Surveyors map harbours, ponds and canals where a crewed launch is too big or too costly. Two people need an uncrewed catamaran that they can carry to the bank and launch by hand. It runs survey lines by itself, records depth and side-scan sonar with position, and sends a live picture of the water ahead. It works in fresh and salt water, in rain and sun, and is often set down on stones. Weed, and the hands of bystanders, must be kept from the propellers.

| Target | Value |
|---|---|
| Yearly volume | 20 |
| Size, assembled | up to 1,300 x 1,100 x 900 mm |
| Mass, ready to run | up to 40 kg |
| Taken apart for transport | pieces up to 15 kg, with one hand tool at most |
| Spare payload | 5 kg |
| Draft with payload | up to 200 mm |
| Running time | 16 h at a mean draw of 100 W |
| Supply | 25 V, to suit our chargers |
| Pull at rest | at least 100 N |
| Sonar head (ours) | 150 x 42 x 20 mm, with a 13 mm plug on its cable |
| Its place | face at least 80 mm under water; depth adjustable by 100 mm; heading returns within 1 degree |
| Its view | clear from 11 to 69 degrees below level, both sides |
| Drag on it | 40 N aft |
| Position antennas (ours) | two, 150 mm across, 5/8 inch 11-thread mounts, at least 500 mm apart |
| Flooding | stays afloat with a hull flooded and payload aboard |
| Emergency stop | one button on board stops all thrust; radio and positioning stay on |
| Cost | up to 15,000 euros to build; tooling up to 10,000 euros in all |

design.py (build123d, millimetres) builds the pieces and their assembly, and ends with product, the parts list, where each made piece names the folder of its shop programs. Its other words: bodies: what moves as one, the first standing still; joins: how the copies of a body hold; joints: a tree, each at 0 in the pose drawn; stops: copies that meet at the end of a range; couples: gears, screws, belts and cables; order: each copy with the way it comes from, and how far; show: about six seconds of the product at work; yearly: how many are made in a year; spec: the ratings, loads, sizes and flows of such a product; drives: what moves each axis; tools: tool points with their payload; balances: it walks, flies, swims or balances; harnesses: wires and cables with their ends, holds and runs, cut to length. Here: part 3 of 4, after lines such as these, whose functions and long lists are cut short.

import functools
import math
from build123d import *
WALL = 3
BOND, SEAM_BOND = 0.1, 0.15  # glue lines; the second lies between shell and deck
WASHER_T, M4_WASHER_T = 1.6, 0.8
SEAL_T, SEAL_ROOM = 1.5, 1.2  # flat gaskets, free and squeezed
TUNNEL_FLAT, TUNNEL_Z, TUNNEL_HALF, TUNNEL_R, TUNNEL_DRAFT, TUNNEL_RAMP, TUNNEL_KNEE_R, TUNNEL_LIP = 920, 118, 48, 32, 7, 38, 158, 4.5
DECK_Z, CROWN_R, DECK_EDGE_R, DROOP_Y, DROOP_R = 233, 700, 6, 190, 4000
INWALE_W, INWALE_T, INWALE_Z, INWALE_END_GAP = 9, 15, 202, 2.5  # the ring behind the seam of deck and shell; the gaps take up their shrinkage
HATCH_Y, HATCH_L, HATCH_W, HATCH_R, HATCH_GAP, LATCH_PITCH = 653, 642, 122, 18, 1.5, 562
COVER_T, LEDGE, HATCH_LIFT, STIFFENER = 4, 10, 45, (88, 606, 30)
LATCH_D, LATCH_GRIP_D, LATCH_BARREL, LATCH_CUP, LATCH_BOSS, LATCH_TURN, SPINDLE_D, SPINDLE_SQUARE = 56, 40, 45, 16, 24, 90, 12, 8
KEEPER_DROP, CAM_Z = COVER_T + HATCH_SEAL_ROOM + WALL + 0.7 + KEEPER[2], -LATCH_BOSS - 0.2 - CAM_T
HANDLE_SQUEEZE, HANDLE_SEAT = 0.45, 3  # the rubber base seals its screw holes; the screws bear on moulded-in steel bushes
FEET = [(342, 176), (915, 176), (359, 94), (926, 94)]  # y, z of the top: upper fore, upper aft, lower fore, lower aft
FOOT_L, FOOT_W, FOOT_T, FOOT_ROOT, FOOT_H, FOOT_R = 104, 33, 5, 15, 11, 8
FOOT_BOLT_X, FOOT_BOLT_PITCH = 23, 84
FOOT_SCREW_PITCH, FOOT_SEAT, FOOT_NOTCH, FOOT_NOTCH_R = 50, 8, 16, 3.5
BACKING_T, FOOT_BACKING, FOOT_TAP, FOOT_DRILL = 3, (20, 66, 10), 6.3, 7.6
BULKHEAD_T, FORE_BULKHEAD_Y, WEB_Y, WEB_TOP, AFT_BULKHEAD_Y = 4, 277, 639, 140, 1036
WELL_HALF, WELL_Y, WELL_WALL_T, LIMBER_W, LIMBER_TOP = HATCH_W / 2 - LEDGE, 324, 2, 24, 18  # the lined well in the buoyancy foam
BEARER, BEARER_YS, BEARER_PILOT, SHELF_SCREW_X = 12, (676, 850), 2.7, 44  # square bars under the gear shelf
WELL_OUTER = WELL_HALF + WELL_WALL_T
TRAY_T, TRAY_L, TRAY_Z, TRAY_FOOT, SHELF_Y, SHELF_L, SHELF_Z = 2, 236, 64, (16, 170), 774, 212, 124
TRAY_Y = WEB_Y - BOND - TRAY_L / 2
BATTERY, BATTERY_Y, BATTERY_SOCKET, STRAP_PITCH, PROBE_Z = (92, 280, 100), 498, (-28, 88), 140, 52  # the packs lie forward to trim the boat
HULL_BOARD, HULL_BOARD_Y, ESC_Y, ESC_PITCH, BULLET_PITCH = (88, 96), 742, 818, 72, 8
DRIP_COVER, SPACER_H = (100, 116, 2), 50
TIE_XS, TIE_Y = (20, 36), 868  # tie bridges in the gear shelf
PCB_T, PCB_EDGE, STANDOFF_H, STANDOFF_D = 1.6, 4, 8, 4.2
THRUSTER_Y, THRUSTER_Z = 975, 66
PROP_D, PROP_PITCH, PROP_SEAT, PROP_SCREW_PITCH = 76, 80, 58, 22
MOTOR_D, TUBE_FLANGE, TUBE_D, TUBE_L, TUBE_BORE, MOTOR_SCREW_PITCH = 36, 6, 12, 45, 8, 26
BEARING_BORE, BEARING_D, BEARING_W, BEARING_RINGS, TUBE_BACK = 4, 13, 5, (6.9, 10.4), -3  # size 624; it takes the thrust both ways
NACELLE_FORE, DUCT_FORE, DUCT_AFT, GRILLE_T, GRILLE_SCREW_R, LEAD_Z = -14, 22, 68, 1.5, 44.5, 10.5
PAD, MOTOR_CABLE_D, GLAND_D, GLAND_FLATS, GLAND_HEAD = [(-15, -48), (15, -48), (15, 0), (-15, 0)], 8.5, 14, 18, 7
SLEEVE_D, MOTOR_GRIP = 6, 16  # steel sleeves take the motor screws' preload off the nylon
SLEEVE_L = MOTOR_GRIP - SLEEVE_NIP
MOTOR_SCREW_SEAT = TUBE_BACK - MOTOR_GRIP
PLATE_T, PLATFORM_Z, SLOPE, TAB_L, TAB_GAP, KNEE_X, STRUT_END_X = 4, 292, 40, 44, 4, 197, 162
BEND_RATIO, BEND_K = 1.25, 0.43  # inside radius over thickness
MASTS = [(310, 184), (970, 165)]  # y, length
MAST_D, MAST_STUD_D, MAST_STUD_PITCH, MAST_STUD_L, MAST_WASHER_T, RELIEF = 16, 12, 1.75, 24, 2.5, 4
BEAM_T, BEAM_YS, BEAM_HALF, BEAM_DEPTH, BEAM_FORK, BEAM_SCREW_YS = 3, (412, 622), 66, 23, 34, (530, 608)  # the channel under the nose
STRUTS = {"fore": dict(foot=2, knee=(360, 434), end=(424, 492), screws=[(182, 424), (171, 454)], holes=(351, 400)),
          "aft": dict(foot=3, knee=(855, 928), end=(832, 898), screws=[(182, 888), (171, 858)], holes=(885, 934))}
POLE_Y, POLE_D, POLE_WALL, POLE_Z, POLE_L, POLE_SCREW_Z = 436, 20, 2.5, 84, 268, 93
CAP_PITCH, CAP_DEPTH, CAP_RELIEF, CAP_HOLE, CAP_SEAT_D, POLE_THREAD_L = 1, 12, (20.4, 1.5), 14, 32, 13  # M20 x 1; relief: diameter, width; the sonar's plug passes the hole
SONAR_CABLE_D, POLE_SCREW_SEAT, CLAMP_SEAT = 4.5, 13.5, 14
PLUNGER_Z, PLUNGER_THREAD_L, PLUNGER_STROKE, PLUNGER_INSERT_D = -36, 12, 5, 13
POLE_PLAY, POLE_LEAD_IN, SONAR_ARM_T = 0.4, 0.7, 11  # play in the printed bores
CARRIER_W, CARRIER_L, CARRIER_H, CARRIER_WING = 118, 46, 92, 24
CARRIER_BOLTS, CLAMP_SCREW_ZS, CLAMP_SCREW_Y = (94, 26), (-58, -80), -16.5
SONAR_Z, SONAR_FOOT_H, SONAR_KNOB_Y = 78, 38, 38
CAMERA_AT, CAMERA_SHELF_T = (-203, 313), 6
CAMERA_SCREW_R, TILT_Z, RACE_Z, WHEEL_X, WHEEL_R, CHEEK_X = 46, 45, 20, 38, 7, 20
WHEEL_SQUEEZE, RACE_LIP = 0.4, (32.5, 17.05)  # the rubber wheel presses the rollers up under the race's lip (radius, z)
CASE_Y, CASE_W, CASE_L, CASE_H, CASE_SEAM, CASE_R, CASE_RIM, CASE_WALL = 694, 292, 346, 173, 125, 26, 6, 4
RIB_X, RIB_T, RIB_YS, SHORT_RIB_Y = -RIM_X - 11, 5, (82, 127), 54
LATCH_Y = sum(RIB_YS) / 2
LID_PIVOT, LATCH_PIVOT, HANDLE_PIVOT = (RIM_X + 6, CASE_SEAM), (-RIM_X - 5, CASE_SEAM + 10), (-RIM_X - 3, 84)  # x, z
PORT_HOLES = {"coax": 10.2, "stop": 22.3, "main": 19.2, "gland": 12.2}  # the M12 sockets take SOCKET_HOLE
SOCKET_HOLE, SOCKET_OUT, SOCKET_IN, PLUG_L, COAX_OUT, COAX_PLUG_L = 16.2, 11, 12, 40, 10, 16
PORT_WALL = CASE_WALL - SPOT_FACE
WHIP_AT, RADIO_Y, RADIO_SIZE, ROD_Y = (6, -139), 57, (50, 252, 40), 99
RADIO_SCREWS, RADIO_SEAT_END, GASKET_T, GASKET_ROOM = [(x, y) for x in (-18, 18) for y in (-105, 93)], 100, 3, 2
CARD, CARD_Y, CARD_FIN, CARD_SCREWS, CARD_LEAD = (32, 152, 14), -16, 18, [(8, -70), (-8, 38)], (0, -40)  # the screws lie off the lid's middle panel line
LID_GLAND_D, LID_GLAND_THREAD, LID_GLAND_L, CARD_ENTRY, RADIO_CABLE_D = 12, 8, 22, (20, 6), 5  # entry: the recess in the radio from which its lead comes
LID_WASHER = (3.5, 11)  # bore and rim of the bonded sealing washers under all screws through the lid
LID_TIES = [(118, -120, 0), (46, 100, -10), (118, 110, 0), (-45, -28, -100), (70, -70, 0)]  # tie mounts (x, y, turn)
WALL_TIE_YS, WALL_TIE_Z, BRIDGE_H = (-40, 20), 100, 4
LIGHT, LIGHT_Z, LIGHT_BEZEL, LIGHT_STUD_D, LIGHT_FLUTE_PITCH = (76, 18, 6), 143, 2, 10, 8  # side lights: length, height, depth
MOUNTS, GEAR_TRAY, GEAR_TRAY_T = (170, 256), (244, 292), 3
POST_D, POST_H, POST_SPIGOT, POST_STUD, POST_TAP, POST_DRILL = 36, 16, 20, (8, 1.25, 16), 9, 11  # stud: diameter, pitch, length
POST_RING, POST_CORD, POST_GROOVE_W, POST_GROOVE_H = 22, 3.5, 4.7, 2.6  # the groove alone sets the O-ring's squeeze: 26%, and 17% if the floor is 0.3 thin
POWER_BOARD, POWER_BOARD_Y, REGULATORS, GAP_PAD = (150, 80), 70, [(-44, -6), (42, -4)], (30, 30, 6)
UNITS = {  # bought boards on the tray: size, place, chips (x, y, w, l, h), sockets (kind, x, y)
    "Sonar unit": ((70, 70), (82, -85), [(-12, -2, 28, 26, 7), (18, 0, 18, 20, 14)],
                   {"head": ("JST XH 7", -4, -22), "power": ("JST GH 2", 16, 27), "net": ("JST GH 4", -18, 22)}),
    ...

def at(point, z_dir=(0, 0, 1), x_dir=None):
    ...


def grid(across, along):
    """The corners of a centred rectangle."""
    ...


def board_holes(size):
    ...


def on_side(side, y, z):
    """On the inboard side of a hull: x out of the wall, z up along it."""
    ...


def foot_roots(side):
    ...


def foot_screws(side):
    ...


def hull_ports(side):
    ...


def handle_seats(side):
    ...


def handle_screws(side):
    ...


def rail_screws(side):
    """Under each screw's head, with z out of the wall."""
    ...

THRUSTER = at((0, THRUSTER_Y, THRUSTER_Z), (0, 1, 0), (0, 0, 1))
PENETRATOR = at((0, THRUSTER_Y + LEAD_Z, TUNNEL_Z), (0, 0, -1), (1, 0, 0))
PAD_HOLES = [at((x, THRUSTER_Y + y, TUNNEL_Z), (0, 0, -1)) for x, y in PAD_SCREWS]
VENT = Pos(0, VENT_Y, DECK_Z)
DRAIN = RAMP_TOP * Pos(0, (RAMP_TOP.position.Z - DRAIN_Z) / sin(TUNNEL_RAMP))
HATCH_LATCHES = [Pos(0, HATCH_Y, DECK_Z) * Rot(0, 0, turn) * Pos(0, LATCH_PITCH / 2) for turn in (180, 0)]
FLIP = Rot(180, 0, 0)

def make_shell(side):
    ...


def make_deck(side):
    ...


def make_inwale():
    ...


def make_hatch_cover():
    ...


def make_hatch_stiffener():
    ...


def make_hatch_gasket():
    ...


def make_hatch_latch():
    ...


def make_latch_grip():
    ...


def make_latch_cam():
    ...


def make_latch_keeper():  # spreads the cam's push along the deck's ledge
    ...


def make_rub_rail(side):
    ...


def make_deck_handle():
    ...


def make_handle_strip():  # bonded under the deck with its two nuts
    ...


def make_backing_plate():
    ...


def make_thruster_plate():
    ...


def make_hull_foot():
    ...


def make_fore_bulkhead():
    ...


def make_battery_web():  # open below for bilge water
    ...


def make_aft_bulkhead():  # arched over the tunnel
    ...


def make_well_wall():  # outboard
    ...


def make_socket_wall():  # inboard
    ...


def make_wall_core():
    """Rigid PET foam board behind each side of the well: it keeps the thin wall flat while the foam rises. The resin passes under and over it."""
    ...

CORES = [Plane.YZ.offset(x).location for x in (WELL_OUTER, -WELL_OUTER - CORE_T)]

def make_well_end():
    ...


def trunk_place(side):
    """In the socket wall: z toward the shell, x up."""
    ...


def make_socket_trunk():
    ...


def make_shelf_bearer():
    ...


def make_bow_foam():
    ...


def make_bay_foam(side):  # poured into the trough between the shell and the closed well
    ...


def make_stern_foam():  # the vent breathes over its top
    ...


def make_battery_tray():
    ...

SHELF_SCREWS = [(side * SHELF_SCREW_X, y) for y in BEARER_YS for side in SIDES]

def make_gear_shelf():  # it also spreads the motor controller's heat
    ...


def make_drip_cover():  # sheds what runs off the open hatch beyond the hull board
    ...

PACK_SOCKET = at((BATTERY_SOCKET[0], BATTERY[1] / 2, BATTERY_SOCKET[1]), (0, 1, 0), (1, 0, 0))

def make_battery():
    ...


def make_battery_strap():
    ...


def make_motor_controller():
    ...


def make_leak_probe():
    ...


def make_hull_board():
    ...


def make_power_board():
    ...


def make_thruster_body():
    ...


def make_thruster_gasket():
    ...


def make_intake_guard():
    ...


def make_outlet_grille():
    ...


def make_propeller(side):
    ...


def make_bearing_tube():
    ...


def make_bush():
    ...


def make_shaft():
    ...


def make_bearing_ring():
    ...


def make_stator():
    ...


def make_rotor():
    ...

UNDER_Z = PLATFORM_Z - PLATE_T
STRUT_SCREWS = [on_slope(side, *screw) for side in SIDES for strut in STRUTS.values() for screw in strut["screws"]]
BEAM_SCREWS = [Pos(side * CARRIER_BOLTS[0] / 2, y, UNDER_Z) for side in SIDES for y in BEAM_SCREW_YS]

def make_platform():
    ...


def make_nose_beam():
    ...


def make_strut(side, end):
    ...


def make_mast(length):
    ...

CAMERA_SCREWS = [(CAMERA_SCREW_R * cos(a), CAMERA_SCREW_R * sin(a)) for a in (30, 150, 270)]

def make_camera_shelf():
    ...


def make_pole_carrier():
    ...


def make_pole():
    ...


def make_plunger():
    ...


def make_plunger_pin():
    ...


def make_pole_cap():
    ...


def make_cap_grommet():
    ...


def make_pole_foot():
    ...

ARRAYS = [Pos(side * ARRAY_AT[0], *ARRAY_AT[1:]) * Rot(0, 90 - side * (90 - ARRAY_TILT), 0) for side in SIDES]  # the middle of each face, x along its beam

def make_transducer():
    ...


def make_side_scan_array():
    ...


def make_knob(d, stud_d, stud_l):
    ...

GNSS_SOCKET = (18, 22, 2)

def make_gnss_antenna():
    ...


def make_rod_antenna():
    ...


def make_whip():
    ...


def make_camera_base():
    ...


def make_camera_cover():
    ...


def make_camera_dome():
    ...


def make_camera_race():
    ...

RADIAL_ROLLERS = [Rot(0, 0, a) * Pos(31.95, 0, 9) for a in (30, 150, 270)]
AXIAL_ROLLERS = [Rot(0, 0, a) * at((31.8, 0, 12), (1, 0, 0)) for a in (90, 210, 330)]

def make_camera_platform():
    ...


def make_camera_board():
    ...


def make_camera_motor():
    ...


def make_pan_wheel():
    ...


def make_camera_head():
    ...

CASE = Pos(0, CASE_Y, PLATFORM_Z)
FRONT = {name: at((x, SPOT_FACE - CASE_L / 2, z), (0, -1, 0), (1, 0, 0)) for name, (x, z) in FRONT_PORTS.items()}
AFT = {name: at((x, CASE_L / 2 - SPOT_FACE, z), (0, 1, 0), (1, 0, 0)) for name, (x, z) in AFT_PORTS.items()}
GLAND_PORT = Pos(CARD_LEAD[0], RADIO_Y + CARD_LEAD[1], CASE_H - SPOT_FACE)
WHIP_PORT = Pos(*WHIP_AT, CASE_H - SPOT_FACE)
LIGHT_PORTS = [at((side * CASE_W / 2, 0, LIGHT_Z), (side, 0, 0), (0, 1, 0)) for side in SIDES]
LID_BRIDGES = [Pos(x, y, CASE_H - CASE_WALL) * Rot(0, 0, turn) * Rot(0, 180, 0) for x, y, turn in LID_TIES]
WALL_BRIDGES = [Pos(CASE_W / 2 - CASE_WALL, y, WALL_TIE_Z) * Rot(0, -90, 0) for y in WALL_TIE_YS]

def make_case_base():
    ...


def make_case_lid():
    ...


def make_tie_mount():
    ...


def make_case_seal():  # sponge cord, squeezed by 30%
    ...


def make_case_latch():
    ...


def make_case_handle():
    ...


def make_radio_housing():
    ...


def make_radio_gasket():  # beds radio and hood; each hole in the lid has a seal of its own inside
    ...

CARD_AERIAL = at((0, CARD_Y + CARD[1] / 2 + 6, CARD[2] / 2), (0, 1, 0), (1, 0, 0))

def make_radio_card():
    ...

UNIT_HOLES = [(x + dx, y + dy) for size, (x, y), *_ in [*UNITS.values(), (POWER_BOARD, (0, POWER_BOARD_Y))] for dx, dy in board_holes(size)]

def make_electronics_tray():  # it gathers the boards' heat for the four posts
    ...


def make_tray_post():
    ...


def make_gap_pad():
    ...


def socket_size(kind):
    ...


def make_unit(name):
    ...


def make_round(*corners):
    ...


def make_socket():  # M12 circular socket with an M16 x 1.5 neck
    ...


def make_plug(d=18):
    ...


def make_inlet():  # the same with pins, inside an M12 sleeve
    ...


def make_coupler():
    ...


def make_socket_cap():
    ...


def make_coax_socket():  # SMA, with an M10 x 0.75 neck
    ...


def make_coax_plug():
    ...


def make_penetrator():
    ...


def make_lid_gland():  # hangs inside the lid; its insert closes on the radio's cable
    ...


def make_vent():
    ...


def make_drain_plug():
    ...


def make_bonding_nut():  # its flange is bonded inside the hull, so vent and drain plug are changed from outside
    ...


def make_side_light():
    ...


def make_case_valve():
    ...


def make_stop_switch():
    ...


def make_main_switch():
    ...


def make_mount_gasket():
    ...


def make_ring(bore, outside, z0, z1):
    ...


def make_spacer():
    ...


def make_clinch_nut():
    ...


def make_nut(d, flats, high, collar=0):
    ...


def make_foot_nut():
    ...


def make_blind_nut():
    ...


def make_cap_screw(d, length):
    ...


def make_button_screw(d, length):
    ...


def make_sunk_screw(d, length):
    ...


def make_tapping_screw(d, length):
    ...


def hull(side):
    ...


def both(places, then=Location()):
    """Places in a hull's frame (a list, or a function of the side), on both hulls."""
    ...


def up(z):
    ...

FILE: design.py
def under(depth):
    return Pos(0, 0, -depth) * FLIP


def foot_bolts(feet):
    return lambda side: [on_side(side, *FEET[k]) * Pos(FOOT_BOLT_X, way * FOOT_BOLT_PITCH / 2) for k in feet for way in (-1, 1)]

def pair(pitch, z):
    return [THRUSTER * Pos(0, way * pitch / 2, z) for way in (-1, 1)]


def well_place(side):
    return [Plane.YZ.offset(WELL_HALF if side > 0 else -WELL_OUTER).location]


def strut_place(side, end):
    return [hull(side) * on_side(side, *FEET[STRUTS[end]["foot"]]) * Pos(TAB_GAP, 0)]


STIFFENER_Z = DECK_Z - CROWN_R + math.sqrt((CROWN_R - COVER_T) ** 2 - (STIFFENER[0] / 2 - (BEND_RATIO + 1) * TRAY_T) ** 2) - BOND - TRAY_T
STAND = Rot(90, 0, 0) * up(-BULKHEAD_T)
SHELF_POSTS = [Pos(x, y + HULL_BOARD_Y, SHELF_Z) for x, y in board_holes(HULL_BOARD)]
ESC_HOLES = [Pos(way * ESC_PITCH / 2, ESC_Y, SHELF_Z) for way in (-1, 1)]
TRAY = CASE * up(PORT_WALL + POST_H)
HOT_SPOTS = [*(Vector(UNITS[name][1]) + UNITS[name][2][0][:2] for name in ("Sonar unit", "Router", "Computer")), *((x, y + POWER_BOARD_Y) for x, y in REGULATORS)]
POSTS = both(SHELF_POSTS) + [TRAY * Pos(x, y) for x, y in UNIT_HOLES]
CARRIER = Pos(0, POLE_Y, UNDER_Z)
SONAR, POLE_TOP = Pos(0, POLE_Y, SONAR_Z), Pos(0, POLE_Y, POLE_Z + POLE_L - CAP_DEPTH)
CAMERA = Pos(*CAMERA_AT, PLATFORM_Z + CAMERA_SHELF_T)
RADIO = CASE * Pos(0, RADIO_Y, CASE_H + GASKET_ROOM)
GNSS = [Pos(0, y, PLATFORM_Z + length) for y, length in MASTS]
HULL_PORTS = both(hull_ports)
SOCKETS = {  # each kind has a coding of its own; a hull's socket comes before the case's
    "Hull supply": HULL_PORTS[::2], "Case supply": [CASE * AFT["port supply"], CASE * AFT["starboard supply"]],
    "Port signal": [HULL_PORTS[1], CASE * AFT["port signal"]], "Starboard signal": [HULL_PORTS[3], CASE * AFT["starboard signal"]],
    **{name.title(): [CASE * FRONT[name]] for name in ("sonar", "camera", "service")},
}
PLUGGED = [kind for kind in SOCKETS if kind != "Service"]
COAX_SOCKETS = [CASE * FRONT["coax"], CASE * AFT["coax"], CASE * WHIP_PORT]
PAN_MOTOR = CAMERA * at((-CHEEK_X, 0, RACE_Z + WHEEL_R - WHEEL_SQUEEZE), (-1, 0, 0))


def under_lid(spots, depth):
    return [CASE * Pos(x, y + RADIO_Y, CASE_H) * under(CASE_WALL + depth) for x, y in spots]


def pins(pivot, middle, length):
    return [CASE * at((pivot[0], way * (middle - length / 2), pivot[1]), (0, way, 0)) for way in (-1, 1)]


PLACES = {
    "Port shell": [hull(1)], "Starboard shell": [hull(-1)], "Port deck": [hull(1)], "Starboard deck": [hull(-1)],
    "Port rub rail": [hull(1)], "Starboard rub rail": [hull(-1)], "Rail screw": both(rail_screws), "Inwale": both([up(INWALE_Z)]),
    "Hatch cover": both([up(0)]), "Hatch gasket": both([up(0)]), "Hatch stiffener": both([Pos(0, HATCH_Y, STIFFENER_Z)]),
    **{name: both(HATCH_LATCHES) for name in ("Hatch latch", "Latch grip", "Latch cam")}, "Latch nut": both(HATCH_LATCHES, under(COVER_T + 0.56)),
    "Cam washer": both(HATCH_LATCHES, under(-CAM_Z)), "Cam screw": both(HATCH_LATCHES, under(1.2 - CAM_Z)),
    "Latch keeper": both(HATCH_LATCHES, Pos(0, (HATCH_L - LATCH_PITCH - LEDGE) / 2, -KEEPER_DROP)),
    "Deck handle": both(handle_seats), "Handle strip": both(handle_seats, under(WALL + BOND / 2 - HANDLE_SQUEEZE)),
    "Handle nut": both(handle_screws, under(WALL + BOND / 2 - HANDLE_SQUEEZE + BACKING_T)), "Handle screw": both(handle_screws, up(HANDLE_SEAT)),
    "Hull foot": both(lambda side: [on_side(side, *foot) for foot in FEET]), "Backing plate": both(foot_roots, under(WALL)),
    "Foot screw": both(foot_screws, up(FOOT_SEAT)),
    "Fore bulkhead": both([Pos(0, FORE_BULKHEAD_Y)], STAND), "Battery web": both([Pos(0, WEB_Y)], STAND), "Aft bulkhead": both([Pos(0, AFT_BULKHEAD_Y)], STAND),
    "Bow foam": both([up(0)]), "Port bay foam": [hull(1)], "Starboard bay foam": [hull(-1)], "Stern foam": both([up(0)]),
    "Well wall": both(well_place), "Socket wall": both(lambda side: well_place(-side)), "Well end": both([Pos(0, WELL_Y)], STAND), "Socket trunk": both(trunk_place),
    "Wall core": both(lambda side: CORES[::side]), "Shelf bearer": both([Pos(0, y, SHELF_Z) for y in BEARER_YS]), "Shelf screw": both([Pos(x, y, SHELF_Z + TRAY_T) for x, y in SHELF_SCREWS]),
    "Battery tray": both([Pos(0, TRAY_Y, TRAY_Z)]), "Battery": both([Pos(0, BATTERY_Y, TRAY_Z + TRAY_T)]),
    "Battery strap": both([Pos(0, BATTERY_Y + way * STRAP_PITCH / 2, TRAY_Z + TRAY_T) for way in (-1, 1)]),
    "Gear shelf": both([Pos(0, SHELF_Y, SHELF_Z)]), "Hull board": both([Pos(0, HULL_BOARD_Y, SHELF_Z + STANDOFF_H)]),
    "Cover spacer": both(SHELF_POSTS, up(STANDOFF_H + PCB_T)), "Drip cover": both([Pos(0, HULL_BOARD_Y, SHELF_Z + STANDOFF_H + PCB_T + SPACER_H)]),
    "Motor controller": both([Pos(0, ESC_Y, SHELF_Z + TRAY_T)]), "Clinch nut": both(ESC_HOLES, FLIP), "Controller screw": both(ESC_HOLES, up(TRAY_T + 2)),
    "Leak probe": both([Pos(0, WEB_Y + BULKHEAD_T, PROBE_Z)]),
    "Vent": both([VENT], up(BOND)), "Drain plug": both([DRAIN], up(SEAL_ROOM)), "Drain seal": both([DRAIN]), "Vent nut": both([VENT * up(-BOND), DRAIN], under(WALL)),
    "Thruster plate": both([Pos(0, THRUSTER_Y, TUNNEL_Z + WALL)]), "Thruster screw": both(PAD_HOLES, under(WALL + BACKING_T)),
    "Thruster insert": both(PAD_HOLES, under(-SEAL_ROOM)), "Thruster gasket": both([Pos(0, THRUSTER_Y, TUNNEL_Z - SEAL_T)]),
    "Penetrator": both([PENETRATOR]), "Penetrator nut": both([PENETRATOR], under(WALL + BACKING_T)),
    **{name: both([THRUSTER]) for name in ("Thruster body", "Intake guard", "Bearing tube", "Shaft", "Stator", "Rotor")},
    "Port propeller": [hull(1) * THRUSTER], "Starboard propeller": [hull(-1) * THRUSTER], "Propeller screw": both(pair(PROP_SCREW_PITCH, PROP_SEAT)),
    "Bush": both([THRUSTER], under(-TUBE_L)), "Shaft nut": both([THRUSTER], under(-TUBE_BACK)),
    "Bearing outer ring": both([THRUSTER], up(TUBE_BACK)), "Bearing inner ring": both([THRUSTER], up(TUBE_BACK)),
    "Motor sleeve": both(pair(MOTOR_SCREW_PITCH, MOTOR_SCREW_SEAT)), "Motor washer": both(pair(MOTOR_SCREW_PITCH, MOTOR_SCREW_SEAT), FLIP),
    "Motor screw": both(pair(MOTOR_SCREW_PITCH, MOTOR_SCREW_SEAT), under(M4_WASHER_T)), "Outlet grille": both([THRUSTER], up(DUCT_AFT)),
    "Grille screw": both([THRUSTER * Rot(0, 0, a) for a in (60, 180, 300)], Pos(GRILLE_SCREW_R, 0, DUCT_AFT + GRILLE_T)),
    "Platform": [up(0)], "Port fore strut": strut_place(1, "fore"), "Port aft strut": strut_place(1, "aft"),
    "Starboard fore strut": strut_place(-1, "fore"), "Starboard aft strut": strut_place(-1, "aft"),
    "Strut screw": [p * up(PLATE_T) for p in STRUT_SCREWS], "Strut nut": [p * under(PLATE_T) for p in STRUT_SCREWS],
    "Nose beam": [up(UNDER_Z - BEAM_T)], "Beam screw": [p * up(PLATE_T) for p in BEAM_SCREWS], "Beam nut": [p * under(BEAM_T) for p in BEAM_SCREWS],
    "Knob": both(foot_bolts((0, 1, 2)), up(PLATE_T)), "Foot bolt": both(foot_bolts((3,)), up(PLATE_T + WASHER_T)),
    "Foot washer": both(foot_bolts((3,)), up(PLATE_T)), "Foot nut": both(foot_bolts(range(4)), under(FOOT_T)),
    "Pole carrier": [CARRIER], "Carrier insert": [CARRIER * Pos(x, y, -BEAM_T) for x, y in grid(*CARRIER_BOLTS)],
    "Shelf bolt": [CARRIER * Pos(x, y, PLATE_T + CAMERA_SHELF_T) for x, y in grid(*CARRIER_BOLTS)[:2]],
    "Carrier bolt": [CARRIER * Pos(x, y, PLATE_T) for x, y in grid(*CARRIER_BOLTS)[2:]],
    "Clamp screw": [CARRIER * at((CLAMP_SEAT, CLAMP_SCREW_Y, z), (1, 0, 0)) for z in CLAMP_SCREW_ZS],
    "Clamp washer": [CARRIER * at((CLAMP_SEAT - M4_WASHER_T, CLAMP_SCREW_Y, z), (1, 0, 0)) for z in CLAMP_SCREW_ZS],
    **{name: [CARRIER * at((0, CARRIER_L / 2, PLUNGER_Z), (0, 1, 0))] for name in ("Plunger insert", "Plunger", "Plunger pin")},
    "Clamp nut": [CARRIER * at((-CLAMP_SEAT, CLAMP_SCREW_Y, z), (-1, 0, 0), (0, 0, 1)) for z in CLAMP_SCREW_ZS],
    "Pole": [Pos(0, POLE_Y, POLE_Z)], "Pole cap": [POLE_TOP], "Cap grommet": [POLE_TOP], "Pole foot": [SONAR], "Transducer": [SONAR],
    "Pole screw": [at((0, POLE_Y - POLE_SCREW_SEAT, POLE_SCREW_Z), (0, -1, 0))], "Thumb screw": [SONAR * Pos(0, SONAR_KNOB_Y, SONAR_ARM_T)],
    "Side scan array": [SONAR * place for place in ARRAYS],
    "Fore mast": [Pos(0, MASTS[0][0], PLATFORM_Z)], "Aft mast": [Pos(0, MASTS[1][0], PLATFORM_Z)],
    "Mast washer": [Pos(0, y, UNDER_Z) * FLIP for y, _ in MASTS], "Mast nut": [Pos(0, y, UNDER_Z) * under(MAST_WASHER_T) for y, _ in MASTS], "GNSS antenna": GNSS,
    "Camera shelf": [up(PLATFORM_Z)], "Camera screw": [CAMERA * Pos(x, y) * under(CAMERA_SHELF_T) for x, y in CAMERA_SCREWS],
    **{name: [CAMERA] for name in ("Camera base", "Camera cover", "Camera dome", "Camera race", "Camera platform", "Camera board")},
    "Camera roller": [CAMERA * p for p in RADIAL_ROLLERS + AXIAL_ROLLERS], "Pan motor": [PAN_MOTOR], "Pan wheel": [PAN_MOTOR],
    "Tilt motor": [CAMERA * at((CHEEK_X, 0, TILT_Z), (1, 0, 0))], "Camera head": [CAMERA * up(TILT_Z)],
    "Case base": [CASE], "Case lid": [CASE], "Case seal": [CASE * up(CASE_SEAM - 1.2)], "Case valve": [CASE * at((-CASE_W / 2, 0, HANDLE_PIVOT[1]), (-1, 0, 0))],
    "Case latch": [CASE * Pos(LATCH_PIVOT[0], way * LATCH_Y, LATCH_PIVOT[1]) for way in (-1, 1)], "Case handle": [CASE * Pos(HANDLE_PIVOT[0], 0, HANDLE_PIVOT[1])],
    "Lid pin": pins(LID_PIVOT, LATCH_Y, 50), "Latch pin": pins(LATCH_PIVOT, LATCH_Y, 50), "Handle pin": pins(HANDLE_PIVOT, (SHORT_RIB_Y + RIB_YS[0]) / 2, 32),
    "Mount gasket": [CASE * Pos(x, y, PORT_WALL + POST_GROOVE_H / 2) for x, y in grid(*MOUNTS)],
    "Tray post": [CASE * Pos(x, y) for x, y in grid(*MOUNTS)], "Case nut": [CASE * Pos(x, y) * under(PLATE_T) for x, y in grid(*MOUNTS)],
    "Electronics tray": [TRAY], "Tray screw": [TRAY * Pos(x, y, GEAR_TRAY_T) for x, y in grid(*MOUNTS)],
    "Gap pad": [TRAY * Pos(point) * up(GEAR_TRAY_T) for point in HOT_SPOTS], "Tie mount": [CASE * place for place in LID_BRIDGES + WALL_BRIDGES],
    "Standoff": POSTS, "Power board": [TRAY * Pos(0, POWER_BOARD_Y, STANDOFF_H)],
    "Board screw": both(SHELF_POSTS, up(STANDOFF_H + PCB_T + SPACER_H + DRIP_COVER[2])) + [TRAY * Pos(x, y, STANDOFF_H + PCB_T) for x, y in UNIT_HOLES],
    **{name: [TRAY * Pos(*unit[1], STANDOFF_H)] for name, unit in UNITS.items()},
    **{f"{kind} socket": places for kind, places in SOCKETS.items()}, **{f"{kind} plug": [p * up(SOCKET_OUT) for p in SOCKETS[kind]] for kind in PLUGGED},
    "Socket cap": [SOCKETS["Service"][0] * up(SOCKET_OUT)],
    "Socket nut": [*(p * under(WALL) for p in HULL_PORTS), *(CASE * p * under(PORT_WALL) for name, p in [*AFT.items(), *FRONT.items()] if name not in PORT_HOLES),
                   RADIO * Pos(0, ROD_Y, RADIO_SIZE[2]) * under(3)],
    "Coax socket": COAX_SOCKETS, "Coax nut": [p * under(PORT_WALL) for p in COAX_SOCKETS],
    "Coax plug": [p * up(COAX_OUT) for p in COAX_SOCKETS[:2]] + [p * Pos(GNSS_SOCKET) * under(8) for p in GNSS],
    "Stop switch": [CASE * AFT["stop"]], "Stop switch nut": [CASE * AFT["stop"] * under(PORT_WALL)],
    "Main switch": [CASE * AFT["main"]], "Main switch nut": [CASE * AFT["main"] * under(PORT_WALL)],
    "Whip antenna": [COAX_SOCKETS[2] * up(COAX_OUT - 6)], "Rod antenna": [RADIO * Pos(0, ROD_Y, RADIO_SIZE[2])],
    "Radio housing": [RADIO], "Radio gasket": [RADIO * up(-GASKET_ROOM)], "Radio card": [RADIO],
    "Lid gland": [CASE * GLAND_PORT * under(PORT_WALL + SEAL_ROOM)], "Gland seal": [CASE * GLAND_PORT * under(PORT_WALL)], "Gland nut": [CASE * GLAND_PORT],
    "Lid washer": under_lid(CARD_SCREWS + RADIO_SCREWS, 0), "Card screw": under_lid(CARD_SCREWS, SEAL_ROOM), "Housing screw": under_lid(RADIO_SCREWS, SEAL_ROOM),
    "Port light": [CASE * LIGHT_PORTS[0]], "Starboard light": [CASE * LIGHT_PORTS[1]], "Light nut": [CASE * place * under(CASE_WALL) for place in LIGHT_PORTS],
}


def copies(name, piece):
    return [place * piece for place in PLACES[name]]


if __name__ == "__main__":
    assembly = Compound(children=[
        *copies("Port shell", make_shell(1)),  # Port shell
        *copies("Starboard shell", make_shell(-1)),  # Starboard shell
        *copies("Port deck", make_deck(1)),  # Port deck
        *copies("Starboard deck", make_deck(-1)),  # Starboard deck
        *copies("Port rub rail", make_rub_rail(1)),  # Port rub rail
        *copies("Starboard rub rail", make_rub_rail(-1)),  # Starboard rub rail
        *copies("Rail screw", make_tapping_screw(3.5, 19)),  # Rail screw
        *copies("Inwale", make_inwale()),  # Inwale
        *copies("Hatch cover", make_hatch_cover()),  # Hatch cover
        *copies("Hatch gasket", make_hatch_gasket()),  # Hatch gasket
        *copies("Hatch latch", make_hatch_latch()),  # Hatch latch
        *copies("Latch nut", make_nut(LATCH_BARREL, 50, 6)),  # Latch nut
        *copies("Latch grip", make_latch_grip()),  # Latch grip
        *copies("Latch cam", make_latch_cam()),  # Latch cam
        *copies("Cam washer", make_ring(5.3, 15, 0, 1.2)),  # Cam washer
        *copies("Cam screw", make_button_screw(5, 12)),  # Cam screw
        *copies("Latch keeper", make_latch_keeper()),  # Latch keeper
        *copies("Hatch stiffener", make_hatch_stiffener()),  # Hatch stiffener
        *copies("Deck handle", make_deck_handle()),  # Deck handle
        *copies("Handle strip", make_handle_strip()),  # Handle strip
        *copies("Handle nut", make_blind_nut()),  # Handle nut
        *copies("Handle screw", make_button_screw(4, 14)),  # Handle screw
        *copies("Hull foot", make_hull_foot()),  # Hull foot
        *copies("Backing plate", make_backing_plate()),  # Backing plate
        *copies("Foot screw", make_cap_screw(5, 16)),  # Foot screw
        *copies("Fore bulkhead", make_fore_bulkhead()),  # Fore bulkhead
        *copies("Battery web", make_battery_web()),  # Battery web
        *copies("Aft bulkhead", make_aft_bulkhead()),  # Aft bulkhead
        *copies("Well wall", make_well_wall()),  # Well wall
        *copies("Socket wall", make_socket_wall()),  # Socket wall
        *copies("Wall core", make_wall_core()),  # Wall core
        *copies("Well end", make_well_end()),  # Well end
        *copies("Socket trunk", make_socket_trunk()),  # Socket trunk
        *copies("Shelf bearer", make_shelf_bearer()),  # Shelf bearer
        *copies("Shelf screw", make_tapping_screw(3.5, 16)),  # Shelf screw
        *copies("Bow foam", make_bow_foam()),  # Bow foam
        *copies("Port bay foam", make_bay_foam(1)),  # Port bay foam
        *copies("Starboard bay foam", make_bay_foam(-1)),  # Starboard bay foam
        *copies("Stern foam", make_stern_foam()),  # Stern foam
        *copies("Battery tray", make_battery_tray()),  # Battery tray
        *copies("Battery", make_battery()),  # Battery
        *copies("Battery strap", make_battery_strap()),  # Battery strap
        *copies("Gear shelf", make_gear_shelf()),  # Gear shelf
        *copies("Hull board", make_hull_board()),  # Hull board
        *copies("Cover spacer", make_spacer()),  # Cover spacer
        *copies("Drip cover", make_drip_cover()),  # Drip cover
        *copies("Motor controller", make_motor_controller()),  # Motor controller
        *copies("Clinch nut", make_clinch_nut()),  # Clinch nut
        *copies("Controller screw", make_button_screw(3, 8)),  # Controller screw
        *copies("Leak probe", make_leak_probe()),  # Leak probe
        *copies("Vent", make_vent()),  # Vent
        *copies("Drain plug", make_drain_plug()),  # Drain plug
        *copies("Drain seal", make_ring(12, 20, 0, SEAL_T)),  # Drain seal
        *copies("Vent nut", make_bonding_nut()),  # Vent nut
        *copies("Thruster plate", make_thruster_plate()),  # Thruster plate
        *copies("Thruster screw", make_button_screw(4, 14)),  # Thruster screw
        *copies("Thruster insert", make_ring(4, 5, -8, 0)),  # Thruster insert
        *copies("Penetrator", make_penetrator()),  # Penetrator
        *copies("Penetrator nut", make_nut(GLAND_D, 19, 5)),  # Penetrator nut
        *copies("Thruster body", make_thruster_body()),  # Thruster body
        *copies("Thruster gasket", make_thruster_gasket()),  # Thruster gasket
        *copies("Intake guard", make_intake_guard()),  # Intake guard
        *copies("Outlet grille", make_outlet_grille()),  # Outlet grille
        *copies("Grille screw", make_tapping_screw(2.9, 9.5)),  # Grille screw
        *copies("Bearing tube", make_bearing_tube()),  # Bearing tube
        *copies("Motor screw", make_cap_screw(4, 25)),  # Motor screw
        *copies("Motor washer", make_ring(4.3, 9, 0, M4_WASHER_T)),  # Motor washer
        *copies("Motor sleeve", make_ring(4.3, SLEEVE_D, 0, SLEEVE_L)),  # Motor sleeve
        *copies("Bush", make_bush()),  # Bush
        *copies("Shaft", make_shaft()),  # Shaft
        *copies("Bearing outer ring", make_bearing_ring()),  # Bearing outer ring
        *copies("Bearing inner ring", make_ring(BEARING_BORE, BEARING_RINGS[0], 0, BEARING_W)),  # Bearing inner ring
        *copies("Shaft nut", make_nut(4, 7, 3.2, 5)),  # Shaft nut
        *copies("Stator", make_stator()),  # Stator
        *copies("Rotor", make_rotor()),  # Rotor
        *copies("Port propeller", make_propeller(1)),  # Port propeller
        *copies("Starboard propeller", make_propeller(-1)),  # Starboard propeller
        *copies("Propeller screw", make_cap_screw(3, 10)),  # Propeller screw
        *copies("Platform", make_platform()),  # Platform
        *copies("Port fore strut", make_strut(1, "fore")),  # Port fore strut
        *copies("Port aft strut", make_strut(1, "aft")),  # Port aft strut
        *copies("Starboard fore strut", make_strut(-1, "fore")),  # Starboard fore strut
        *copies("Starboard aft strut", make_strut(-1, "aft")),  # Starboard aft strut
        *copies("Strut screw", make_sunk_screw(4, 16)),  # Strut screw
        *copies("Strut nut", make_nut(4, 7, 3.2, 5)),  # Strut nut
        *copies("Nose beam", make_nose_beam()),  # Nose beam
        *copies("Beam screw", make_sunk_screw(4, 16)),  # Beam screw
        *copies("Beam nut", make_nut(4, 7, 3.2, 5)),  # Beam nut
        *copies("Knob", make_knob(32, 6, 20)),  # Knob
        *copies("Foot bolt", make_cap_screw(6, 20)),  # Foot bolt
        *copies("Foot washer", make_ring(6.4, 12, 0, WASHER_T)),  # Foot washer
        *copies("Foot nut", make_foot_nut()),  # Foot nut
        *copies("Pole carrier", make_pole_carrier()),  # Pole carrier
        *copies("Carrier insert", make_ring(5, 6, -10, 0)),  # Carrier insert
        *copies("Shelf bolt", make_cap_screw(5, 25)),  # Shelf bolt
        *copies("Carrier bolt", make_cap_screw(5, 16)),  # Carrier bolt
        *copies("Clamp screw", make_cap_screw(4, 35)),  # Clamp screw
        *copies("Clamp washer", make_ring(4.3, 9, 0, M4_WASHER_T)),  # Clamp washer
        *copies("Clamp nut", make_nut(4, 7, 3.2, 5)),  # Clamp nut
        *copies("Plunger insert", make_ring(10, PLUNGER_INSERT_D, -PLUNGER_THREAD_L, 0)),  # Plunger insert
        *copies("Plunger", make_plunger()),  # Plunger
        *copies("Plunger pin", make_plunger_pin()),  # Plunger pin
        *copies("Pole", make_pole()),  # Pole
        *copies("Pole cap", make_pole_cap()),  # Pole cap
        *copies("Cap grommet", make_cap_grommet()),  # Cap grommet
        *copies("Pole foot", make_pole_foot()),  # Pole foot
        *copies("Pole screw", make_button_screw(3, 6)),  # Pole screw
        *copies("Transducer", make_transducer()),  # Transducer
        *copies("Side scan array", make_side_scan_array()),  # Side scan array
        *copies("Thumb screw", make_knob(16, 5, 20)),  # Thumb screw
        *copies("Fore mast", make_mast(MASTS[0][1])),  # Fore mast
        *copies("Aft mast", make_mast(MASTS[1][1])),  # Aft mast
        *copies("Mast washer", make_ring(13, 24, 0, MAST_WASHER_T)),  # Mast washer
        *copies("Mast nut", make_nut(12, 18, 10.8, 14.4)),  # Mast nut
        *copies("GNSS antenna", make_gnss_antenna()),  # GNSS antenna
        *copies("Camera shelf", make_camera_shelf()),  # Camera shelf
        *copies("Camera screw", make_button_screw(4, 12)),  # Camera screw
        *copies("Camera base", make_camera_base()),  # Camera base
        *copies("Camera cover", make_camera_cover()),  # Camera cover
        *copies("Camera dome", make_camera_dome()),  # Camera dome
        *copies("Camera race", make_camera_race()),  # Camera race
        *copies("Camera platform", make_camera_platform()),  # Camera platform
        *copies("Camera board", make_camera_board()),  # Camera board
        *copies("Camera roller", make_ring(3.05, 10, 0, 4)),  # Camera roller
        *copies("Pan motor", make_camera_motor()),  # Pan motor
        *copies("Pan wheel", make_pan_wheel()),  # Pan wheel
        *copies("Tilt motor", make_camera_motor()),  # Tilt motor
        *copies("Camera head", make_camera_head()),  # Camera head
        *copies("Case base", make_case_base()),  # Case base
        *copies("Case lid", make_case_lid()),  # Case lid
        *copies("Case seal", make_case_seal()),  # Case seal
        *copies("Case valve", make_case_valve()),  # Case valve
        *copies("Case latch", make_case_latch()),  # Case latch
        *copies("Case handle", make_case_handle()),  # Case handle
        *copies("Lid pin", make_round((0, 0), (2, 0), (2, 50), (0, 50))),  # Lid pin
        *copies("Latch pin", make_round((0, 0), (1.5, 0), (1.5, 50), (0, 50))),  # Latch pin
        *copies("Handle pin", make_round((0, 0), (2, 0), (2, 32), (0, 32))),  # Handle pin
        *copies("Tie mount", make_tie_mount()),  # Tie mount
        *copies("Tray post", make_tray_post()),  # Tray post
        *copies("Mount gasket", make_mount_gasket()),  # Mount gasket
        *copies("Case nut", make_nut(8, 13, 6.8, 9.2)),  # Case nut
        *copies("Electronics tray", make_electronics_tray()),  # Electronics tray
        *copies("Tray screw", make_button_screw(6, 10)),  # Tray screw
        *copies("Gap pad", make_gap_pad()),  # Gap pad
        *copies("Standoff", make_ring(3, STANDOFF_D, 0, STANDOFF_H)),  # Standoff
        *copies("Board screw", make_button_screw(3, 6)),  # Board screw
        *copies("Power board", make_power_board()),  # Power board
        *copies("Sonar unit", make_unit("Sonar unit")),  # Sonar unit
        *copies("GNSS receiver", make_unit("GNSS receiver")),  # GNSS receiver
        *copies("Router", make_unit("Router")),  # Router
        *copies("Computer", make_unit("Computer")),  # Computer
        *copies("Autopilot", make_unit("Autopilot")),  # Autopilot
        *copies("Telemetry radio", make_unit("Telemetry radio")),  # Telemetry radio
        *copies("Control receiver", make_unit("Control receiver")),  # Control receiver
        *copies("Hull supply socket", make_socket()),  # Hull supply socket

        *copies("Case supply socket", make_inlet()),  # Case supply socket
        *copies("Port signal socket", make_socket()),  # Port signal socket
        *copies("Starboard signal socket", make_socket()),  # Starboard signal socket
        *copies("Sonar socket", make_socket()),  # Sonar socket
        *copies("Camera socket", make_socket()),  # Camera socket
        *copies("Service socket", make_socket()),  # Service socket
        *copies("Socket nut", make_nut(16, 19, 3.5)),  # Socket nut
        *copies("Hull supply plug", make_plug()),  # Hull supply plug
        *copies("Case supply plug", make_coupler()),  # Case supply plug
        *copies("Port signal plug", make_plug()),  # Port signal plug
        *copies("Starboard signal plug", make_plug()),  # Starboard signal plug
        *copies("Sonar plug", make_plug(13)),  # Sonar plug
        *copies("Camera plug", make_plug()),  # Camera plug
        *copies("Socket cap", make_socket_cap()),  # Socket cap
        *copies("Coax socket", make_coax_socket()),  # Coax socket
        *copies("Coax nut", make_nut(10, 16, 5)),  # Coax nut
        *copies("Coax plug", make_coax_plug()),  # Coax plug
        *copies("Stop switch", make_stop_switch()),  # Stop switch
        *copies("Stop switch nut", make_nut(22, 27, 5)),  # Stop switch nut
        *copies("Main switch", make_main_switch()),  # Main switch
        *copies("Main switch nut", make_nut(19, 22, 3)),  # Main switch nut
        *copies("Whip antenna", make_whip()),  # Whip antenna
        *copies("Rod antenna", make_rod_antenna()),  # Rod antenna
        *copies("Radio housing", make_radio_housing()),  # Radio housing
        *copies("Radio gasket", make_radio_gasket()),  # Radio gasket
        *copies("Radio card", make_radio_card()),  # Radio card
        *copies("Lid gland", make_lid_gland()),  # Lid gland
        *copies("Gland seal", make_ring(LID_GLAND_D, 17, 0, SEAL_T)),  # Gland seal
        *copies("Gland nut", make_nut(LID_GLAND_D, 15, 3)),  # Gland nut
        *copies("Lid washer", make_ring(*LID_WASHER, 0, SEAL_T)),  # Lid washer
        *copies("Card screw", make_button_screw(4, 14)),  # Card screw
        *copies("Housing screw", make_tapping_screw(3.5, 16)),  # Housing screw
        *copies("Port light", make_side_light()),  # Port light
        *copies("Starboard light", make_side_light()),  # Starboard light
        *copies("Light nut", make_nut(LIGHT_STUD_D, 16, 5)),  # Light nut
    ])


# ======== Wiring

HANDS = ("Port", "Starboard")
LID_MOUNTS, WALL_MOUNTS = range(1, len(LID_TIES) + 1), range(len(LID_TIES) + 1, len(PLACES["Tie mount"]) + 1)


def spot(place, x=0, y=0, z=0):
    return [round(v, 3) for v in (place * Pos(x, y, z)).position]


def towards(place, way=(0, 0, 1)):
    return [round(v, 4) + 0.0 for v in (place * Pos(way)).position - place.position]


def end(copy, by, place, **more):
    return {"on": copy, "by": by, "at": spot(place), "out": towards(place), "row": towards(place, (1, 0, 0)), **more}


def header(board, ref):
    return {"board": board, "ref": ref, "keyed": "labelled sleeve"}


def port(unit, socket):
    kind, x, y = UNITS[unit][3][socket]
    return end(f"{unit}-1", kind, PLACES[unit][0] * Pos(x, y, PCB_T + socket_size(kind)[2]), keyed="labelled sleeve")


def tail(name, number, depth=SOCKET_IN):
    """The leads at the back of a panel part."""
    return end(f"{name}-{number}", "lead", PLACES[name][number - 1] * under(depth))


def plugged(kind, number=1):
    connector, coding = CONNECTORS[kind]
    return end(f"{kind} socket-{number}", connector, PLACES[f"{kind} plug"][number - 1] * up(PLUG_L), drawn=f"{kind} plug-{number}", keyed=coding)


def coax_plugged(copy, number):
    return end(copy, "SMA", PLACES["Coax plug"][number - 1] * up(COAX_PLUG_L), drawn=f"Coax plug-{number}")


def wires(size, amps, *nets, pins=(None, None)):
    """Wires on pins 1, 2, 3 and so on, unless pins gives an end's own order; supply nets carry amps, signals next to none."""
    signals = iter(("white", "yellow", "blue", "green", "orange", "violet", "grey", "brown", "pink"))
    return {"wires": [[net, f"a.{a}", f"b.{b}", f"{size} {SUPPLY_NETS.get(net) or next(signals)}", amps if net in SUPPLY_NETS else 0.01]
                      for net, a, b in zip(nets, *(order or range(1, len(nets) + 1) for order in pins)) if net]}


def cable(kind, d, amps, *nets, **more):
    cores = [[net, a[2:], b[2:], colour.strip(), load] for net, a, b, colour, load in wires("", amps, *nets, **more)["wires"]]
    return {"cables": [{"kind": kind, "d": d, "from": "a", "to": "b", **({"cores": cores} if cores else {"amps": amps})}]}


def harness(name, after, a, b, way, conductors, cover=None, dressed=False, **holds):
    run = {word: value for word, value in {"via": ["a", *way, "b"], "cover": cover, "dressed": dressed}.items() if value}
    return {"name": name, "after": after, "ends": {"a": a, "b": b}, "holds": holds, "runs": [run], **conductors}


def tied(copy, place):
    return {"tie": copy, "at": spot(place), "along": towards(place, (0, 1, 0))}


def on_mount(number, d, aside=0):
    return tied(f"Tie mount-{number}", PLACES["Tie mount"][number - 1] * Pos(aside, 0, BRIDGE_H + d / 2 + 0.1))


SUPPLY_NETS = {"GND": "black", "U": "blue", "V": "green", "W": "white", "COIL": "brown", "STOP": "brown", "SCREEN": "grey",
               **{net: "red" for net in ("VBAT", "VDRIVE", "VAUX", "VPORT", "VSTBD", "VBOTH", "VMAIN", "VPILOT", "VROUTER", "VSONAR", "VLIGHT", "VCOIL", "+12V", "+5V")}}
ETHERNET = ("TX+", "TX-", "RX+", "RX-")
D_CODED, T_CODED = (1, 3, 2, 4), (1, 3)  # pins of the Ethernet pairs to IEC 61076-2-101, and of plus and minus to IEC 61076-2-111
HULL_SIGNALS = ("COIL", "GND", "PWM", "LEAK", "DRIVE")
SONAR_PAIRS = ("DEPTH+", "DEPTH-", "LEFT+", "LEFT-", "RIGHT+", "RIGHT-", "SCREEN")  # each pair is twisted in its own foil; the drains go to the sonar unit's ground
CONNECTORS = {"Hull supply": ("M12 power 4", "T-coded"), "Case supply": ("M12 power 4", "T-coded"),  # the live side of each supply pair has the recessed contacts
              "Port signal": ("M12 5", "A-coded, 5 poles"), "Starboard signal": ("M12 5", "B-coded, 5 poles"),
              "Sonar": ("M12 7", "maker's own key, 7 poles"), "Camera": ("M12 8", "A-coded, 8 poles")}
SONAR_CABLE = cable("3x2x0.14 screened twisted-pair PUR cable 300 V", SONAR_CABLE_D, 0, *SONAR_PAIRS)
COAX_COIL = [[46, 420, 400], [35, 362, 394], [0, 356, 364], [-40, 364, 354], [-68, 370, 375], [-55, 358, 402]]
POWER, IN_CASE, OUTSIDE = "Power board-1", "Main switch nut-1", "Whip antenna-1"


def hull_harnesses(k, side, hand):
    here, board, after, signal = hull(side), f"Hull board-{k}", f"@{hand} shelf", f"{hand} signal"
    controller, top = f"Motor controller-{k}", PLACES["Motor controller"][k - 1] * up(13)
    ties = [tied(f"Gear shelf-{k}", here * Pos(-side * x, TIE_Y, SHELF_Z + TRAY_T + 2.6)) for x in TIE_XS]
    return [
        harness(f"{hand} battery lead", f"Battery-{k}", end(f"Battery-{k}", "XT60", PLACES["Battery"][k - 1] * PACK_SOCKET * up(4)), header(board, "J1"),
                [140, spot(here, 5, 668, 156), spot(here, 20, 690, 165), spot(here, 0, 708, 175)], wires("AWG12 silicone", 18, "GND", "VBAT")),
        harness(f"{hand} controller supply", after, end(controller, "lead", top * Pos(-22, 10)), header(board, "J2"), [95], wires("AWG12 silicone", 16, "GND", "VDRIVE")),
        harness(f"{hand} throttle", after, end(controller, "lead", top * Pos(24, -8) * Rot(0, 0, 180)), header(board, "J5"), [75], wires("AWG24", 0.01, "THROTTLE", None, "GND"), "twisted"),
        harness(f"{hand} motor", after, end(f"Stator-{k}", "lead", here * PENETRATOR * under(MOTOR_D / 2 + THRUSTER_Z - TUNNEL_Z)),
                end(controller, "bullet", top * at((0, 19, -5.5), (0, 1, 0), (1, 0, 0)), pitch=BULLET_PITCH),  # one by one they pass the gland's nut and its hole in the hull
                [38, "gland", 170], cable("3x2.5 flexible PUR motor cable", MOTOR_CABLE_D, 16, "U", "V", "W"),
                gland={"by": f"Penetrator-{k}", "at": spot(here * PENETRATOR, 0, 0, -4), "along": [0, 0, 1]}),
        harness(f"{hand} leak probe", after, end(f"Leak probe-{k}", "lead", PLACES["Leak probe"][k - 1] * Pos(0, 2.5)), header(board, "J6"),
                [70, "web", 100], wires("AWG26", 0.01, "PROBE", "GND"), "twisted",
                web={"by": "tape", "on": f"Battery web-{k}", "at": spot(here, 0, WEB_Y + BULKHEAD_T + 1.5, 120), "along": [0, 0, 1]}),
        harness(f"{hand} hull supply tail", after, tail("Hull supply socket", k), header(board, "J3"), [175, "shelf", 115 + side * 5], wires("AWG20", 2, "VAUX", "GND", pins=(T_CODED, None)), "braid", shelf=ties[0]),
        harness(f"{hand} hull signal tail", after, tail(f"{signal} socket", 1), header(board, "J4"), [195, "shelf", 130 + side * 15], wires("AWG22", 0.12, *HULL_SIGNALS), "braid", shelf=ties[1]),
        harness(f"{hand} supply cable", OUTSIDE, plugged("Case supply", k), plugged("Hull supply", k), [285, [side * 125, 978, 258]], cable("2x0.75 flexible PUR cable", 5.5, 2, "VAUX", "GND", pins=(T_CODED, T_CODED))),
        harness(f"{hand} signal cable", OUTSIDE, plugged(signal, 2), plugged(signal, 1), [320, [side * 70, 990, 290], [side * 135, 1014, 228]],
                cable("5x0.34 flexible PUR cable", 5.6, 0.12, *HULL_SIGNALS)),
        harness(f"{hand} case supply tail", IN_CASE, tail("Case supply socket", k), header(POWER, f"J{k}"), [85], wires("AWG20", 2, ("VPORT", "VSTBD")[k - 1], "GND", pins=(T_CODED, None))),
        harness(f"{hand} case signal tail", IN_CASE, tail(f"{signal} socket", 2), header(POWER, f"J{k + 4}"), [80], wires("AWG22", 0.12, "COIL", "GND", f"PWM{k}", f"LEAK{k}", f"DRIVE{k}")),
    ]


HARNESSES = [
    *hull_harnesses(1, 1, "Port"), *hull_harnesses(2, -1, "Starboard"),
    harness("Main switch", IN_CASE, tail("Main switch", 1, 28), header(POWER, "J3"), [105], wires("AWG20", 2, "VMAIN", "VBOTH", pins=(None, (1, 3)))),
    harness("Stop switch", IN_CASE, tail("Stop switch", 1, 30), header(POWER, "J4"), [95], wires("AWG22", 0.24, "VCOIL", "STOP")),
    harness("Autopilot", IN_CASE, port("Autopilot", "main"), header(POWER, "J7"), [62], wires("AWG24", 1.2, "VPILOT", "GND", "PWM1", "PWM2", "ARM", "LEAK1", "LEAK2", "PACK1", "PACK2", "DRIVE1", "DRIVE2")),
    harness("Computer supply", IN_CASE, port("Computer", "power"), header(POWER, "J8"), [55], wires("AWG22", 1.2, "+5V", "GND")),
    harness("Router supply", IN_CASE, port("Router", "power"), header(POWER, "J9"), [140], wires("AWG24", 1.2, "VROUTER", "GND"), "twisted"),
    harness("Sonar supply", IN_CASE, port("Sonar unit", "power"), header(POWER, "J10"), [140], wires("AWG26", 0.7, "VSONAR", "GND"), "twisted"),
    harness("GNSS data", IN_CASE, port("GNSS receiver", "data"), port("Autopilot", "gnss"), [50], wires("AWG28", 0.3, "+5V", "TX>RX", "RX>TX", "GND")),
    harness("Telemetry data", IN_CASE, port("Telemetry radio", "data"), port("Autopilot", "radio"), [65], wires("AWG28", 0.4, "+5V", "TX>RX", "RX>TX", "GND")),
    harness("Control data", IN_CASE, port("Control receiver", "data"), port("Autopilot", "control"), [75], wires("AWG28", 0.1, "+5V", "SBUS", "GND")),
    harness("Computer serial", IN_CASE, port("Computer", "serial"), port("Autopilot", "serial"), [55], wires("AWG28", 0.01, "TX>RX", "RX>TX", "GND")),
    harness("Computer network", IN_CASE, port("Computer", "net"), port("Router", "computer"), [55], wires("AWG28", 0, *ETHERNET), "twisted"),
    harness("Sonar network", IN_CASE, port("Sonar unit", "net"), port("Router", "sonar"), [135, spot(CASE, 14, -66, 66)], wires("AWG28", 0, *ETHERNET), "twisted"),
    harness("Sonar tail", IN_CASE, tail("Sonar socket", 1), port("Sonar unit", "head"), [72], SONAR_CABLE),
    harness("Camera tail", IN_CASE, tail("Camera socket", 1), port("Router", "camera"), [70], wires("AWG26", 0.5, *ETHERNET, "+12V", "GND"), "twisted"),
    harness("Service tail", IN_CASE, tail("Service socket", 1), port("Router", "service"), [90], wires("AWG26", 0, *ETHERNET, pins=(D_CODED, None)), "twisted"),
    harness("Fore GNSS tail", IN_CASE, tail("Coax socket", 1), port("GNSS receiver", "fore"), [85], cable("RG178 coax", 1.8, 0.05)),
    harness("Aft GNSS tail", IN_CASE, tail("Coax socket", 2), port("GNSS receiver", "aft"), [275, spot(CASE, 14, 20, 96)], cable("RG178 coax", 1.8, 0.05)),
    harness("Rod aerial tail", "Card screw-1", tail("Rod antenna", 1, 10), end("Radio card-1", "SMA", RADIO * CARD_AERIAL), [75, spot(RADIO, 8, 110, 14), spot(RADIO, -8, 110, 8)],
            cable("1.13 coax", 1.13, 0.05)),
    harness("Whip tail", "Lid pin-2", tail("Coax socket", 3), port("Telemetry radio", "aerial"), [145, "lid", 150, "wall", 80], cable("RG178 coax", 1.8, 0.1),
            lid=on_mount(1, 1.8, -1.4), wall=on_mount(WALL_MOUNTS[0], 1.8, -1.4)),
    {"name": "Side lights", "after": "Lid pin-2", "ends": {"red": tail("Port light", 1), "green": tail("Starboard light", 1), "b": header(POWER, "J11")},
     "holds": {"roof": on_mount(4, 2.2), "both": on_mount(5, 3), "lid": on_mount(1, 3, 1.4), "wall": on_mount(WALL_MOUNTS[0], 3, 1.4)},
     "runs": [["green", 102, "roof", 135, "both"], ["red", 112, "both"], {"via": ["both", 125, "lid", 150, "wall", 175, "b"], "cover": "braid"}],
     "wires": [[net, f"{light}.{lead}", f"b.{2 * lead - 2 + k}", f"AWG26 silicone {SUPPLY_NETS[net]}", 0.05]
               for k, light in enumerate(("red", "green"), 1) for lead, net in enumerate(("VLIGHT", "GND"), 1)]},
    harness("Lid radio", "Lid pin-2", end("Radio card-1", "lead", RADIO * Pos(*CARD_LEAD, CARD_ENTRY[1]) * FLIP), port("Router", "radio") | {"fitted_in_place": True},  # housing after threading
            [27, "gland", 125, "roof", 115, "lid", 200, "wall", 255, spot(CASE, 30, -20, 108)],
            cable("3x2xAWG26 flexible screened twisted-pair Cat5e cable", RADIO_CABLE_D, 0.4, *ETHERNET, "+12V", "GND"),
            gland={"by": "Lid gland-1", "at": spot(PLACES["Lid gland"][0], z=14), "along": [0, 0, -1]},
            roof=on_mount(2, RADIO_CABLE_D), lid=on_mount(3, RADIO_CABLE_D), wall=on_mount(WALL_MOUNTS[1], RADIO_CABLE_D)),
    harness("Camera cable", OUTSIDE, end("Camera cover-1", "lead", CAMERA * Rot(0, 0, 45) * at((60.3, 0, 15), (1, 0, 0))), plugged("Camera"), [175],
            cable("3x2x0.14 screened twisted-pair cable", 4.5, 0.5, *ETHERNET, "+12V", "GND")),
    harness("Sonar cable", "@pole", end("Transducer-1", "lead", SONAR * up(5)), plugged("Sonar") | {"after": OUTSIDE},
            [POLE_L + 2, "cap", 220, [14, 410, 384], [58, 385, 382], [78, 430, 366]], SONAR_CABLE,
            cap={"by": "Cap grommet-1", "at": spot(POLE_TOP, z=CAP_DEPTH), "along": [0, 0, 1], "after": "Cap grommet-1"}),
    harness("Fore GNSS cable", OUTSIDE, coax_plugged("Coax socket-1", 1), coax_plugged("GNSS antenna-1", 3),
            [352, *COAX_COIL, "mast", 60], cable("RG316 coax", 3, 0.05), dressed=True,
            mast={"tie": "Fore mast-1", "at": [0, MASTS[0][0] + MAST_D / 2 + 1.7, 408], "along": [1, 0, 0.3]}),
    harness("Aft GNSS cable", OUTSIDE, coax_plugged("Coax socket-2", 2), coax_plugged("GNSS antenna-2", 4), [130], cable("RG316 coax", 3, 0.05)),
]


# ======== Joins and order of assembly

def named(name, numbers=None):
    return [f"{name}-{n}" for n in numbers or range(1, len(PLACES[name]) + 1)]


def joined(these, those, how):
    """Joins each of these to one of those, in equal shares."""
    return [[one, those[k * len(those) // len(these)], how] for k, one in enumerate(these)]


def put(name, travel, numbers=None, then=(), way=(0, 0, 1)):
    """Steps that bring copies in along one of their own axes; then lists further moves outward, in the boat's frame."""
    steps = {}
    for copy in named(name, numbers):
        move = towards(PLACES[name][int(copy.rpartition("-")[2]) - 1], Vector(way) * travel)
        steps.setdefault(tuple(move), []).append(copy)
    return [{"put": some, "path": [move, *then]} for move, some in steps.items()]


def lower(name, travel, numbers=None):
    return [{"put": named(name, numbers), "from": [0, 0, 1], "travel": travel}]


def group(name, steps, *path):
    return [{"group": name, "steps": steps}, {"put": ["@" + name], "path": list(path)}]


def first(*some):
    return [{"put": list(some)}]


def share(k, each):
    """The numbers of the k-th lot of copies."""
    return range((k - 1) * each + 1, k * each + 1)


OUT = [(0, 0, 220)]


def in_place(how, *some):
    return [{"put": [copy], "in_place": how} for copy in some]


def with_nuts(name, nut, numbers, way):
    """Each copy gets its two clinch nuts under the press, and then comes in along its own axes."""
    return [step for n in numbers for step in group(f"{name} {n}", first(f"{name}-{n}") + put(nut, 15, share(n, 2)), towards(PLACES[name][n - 1], way))]
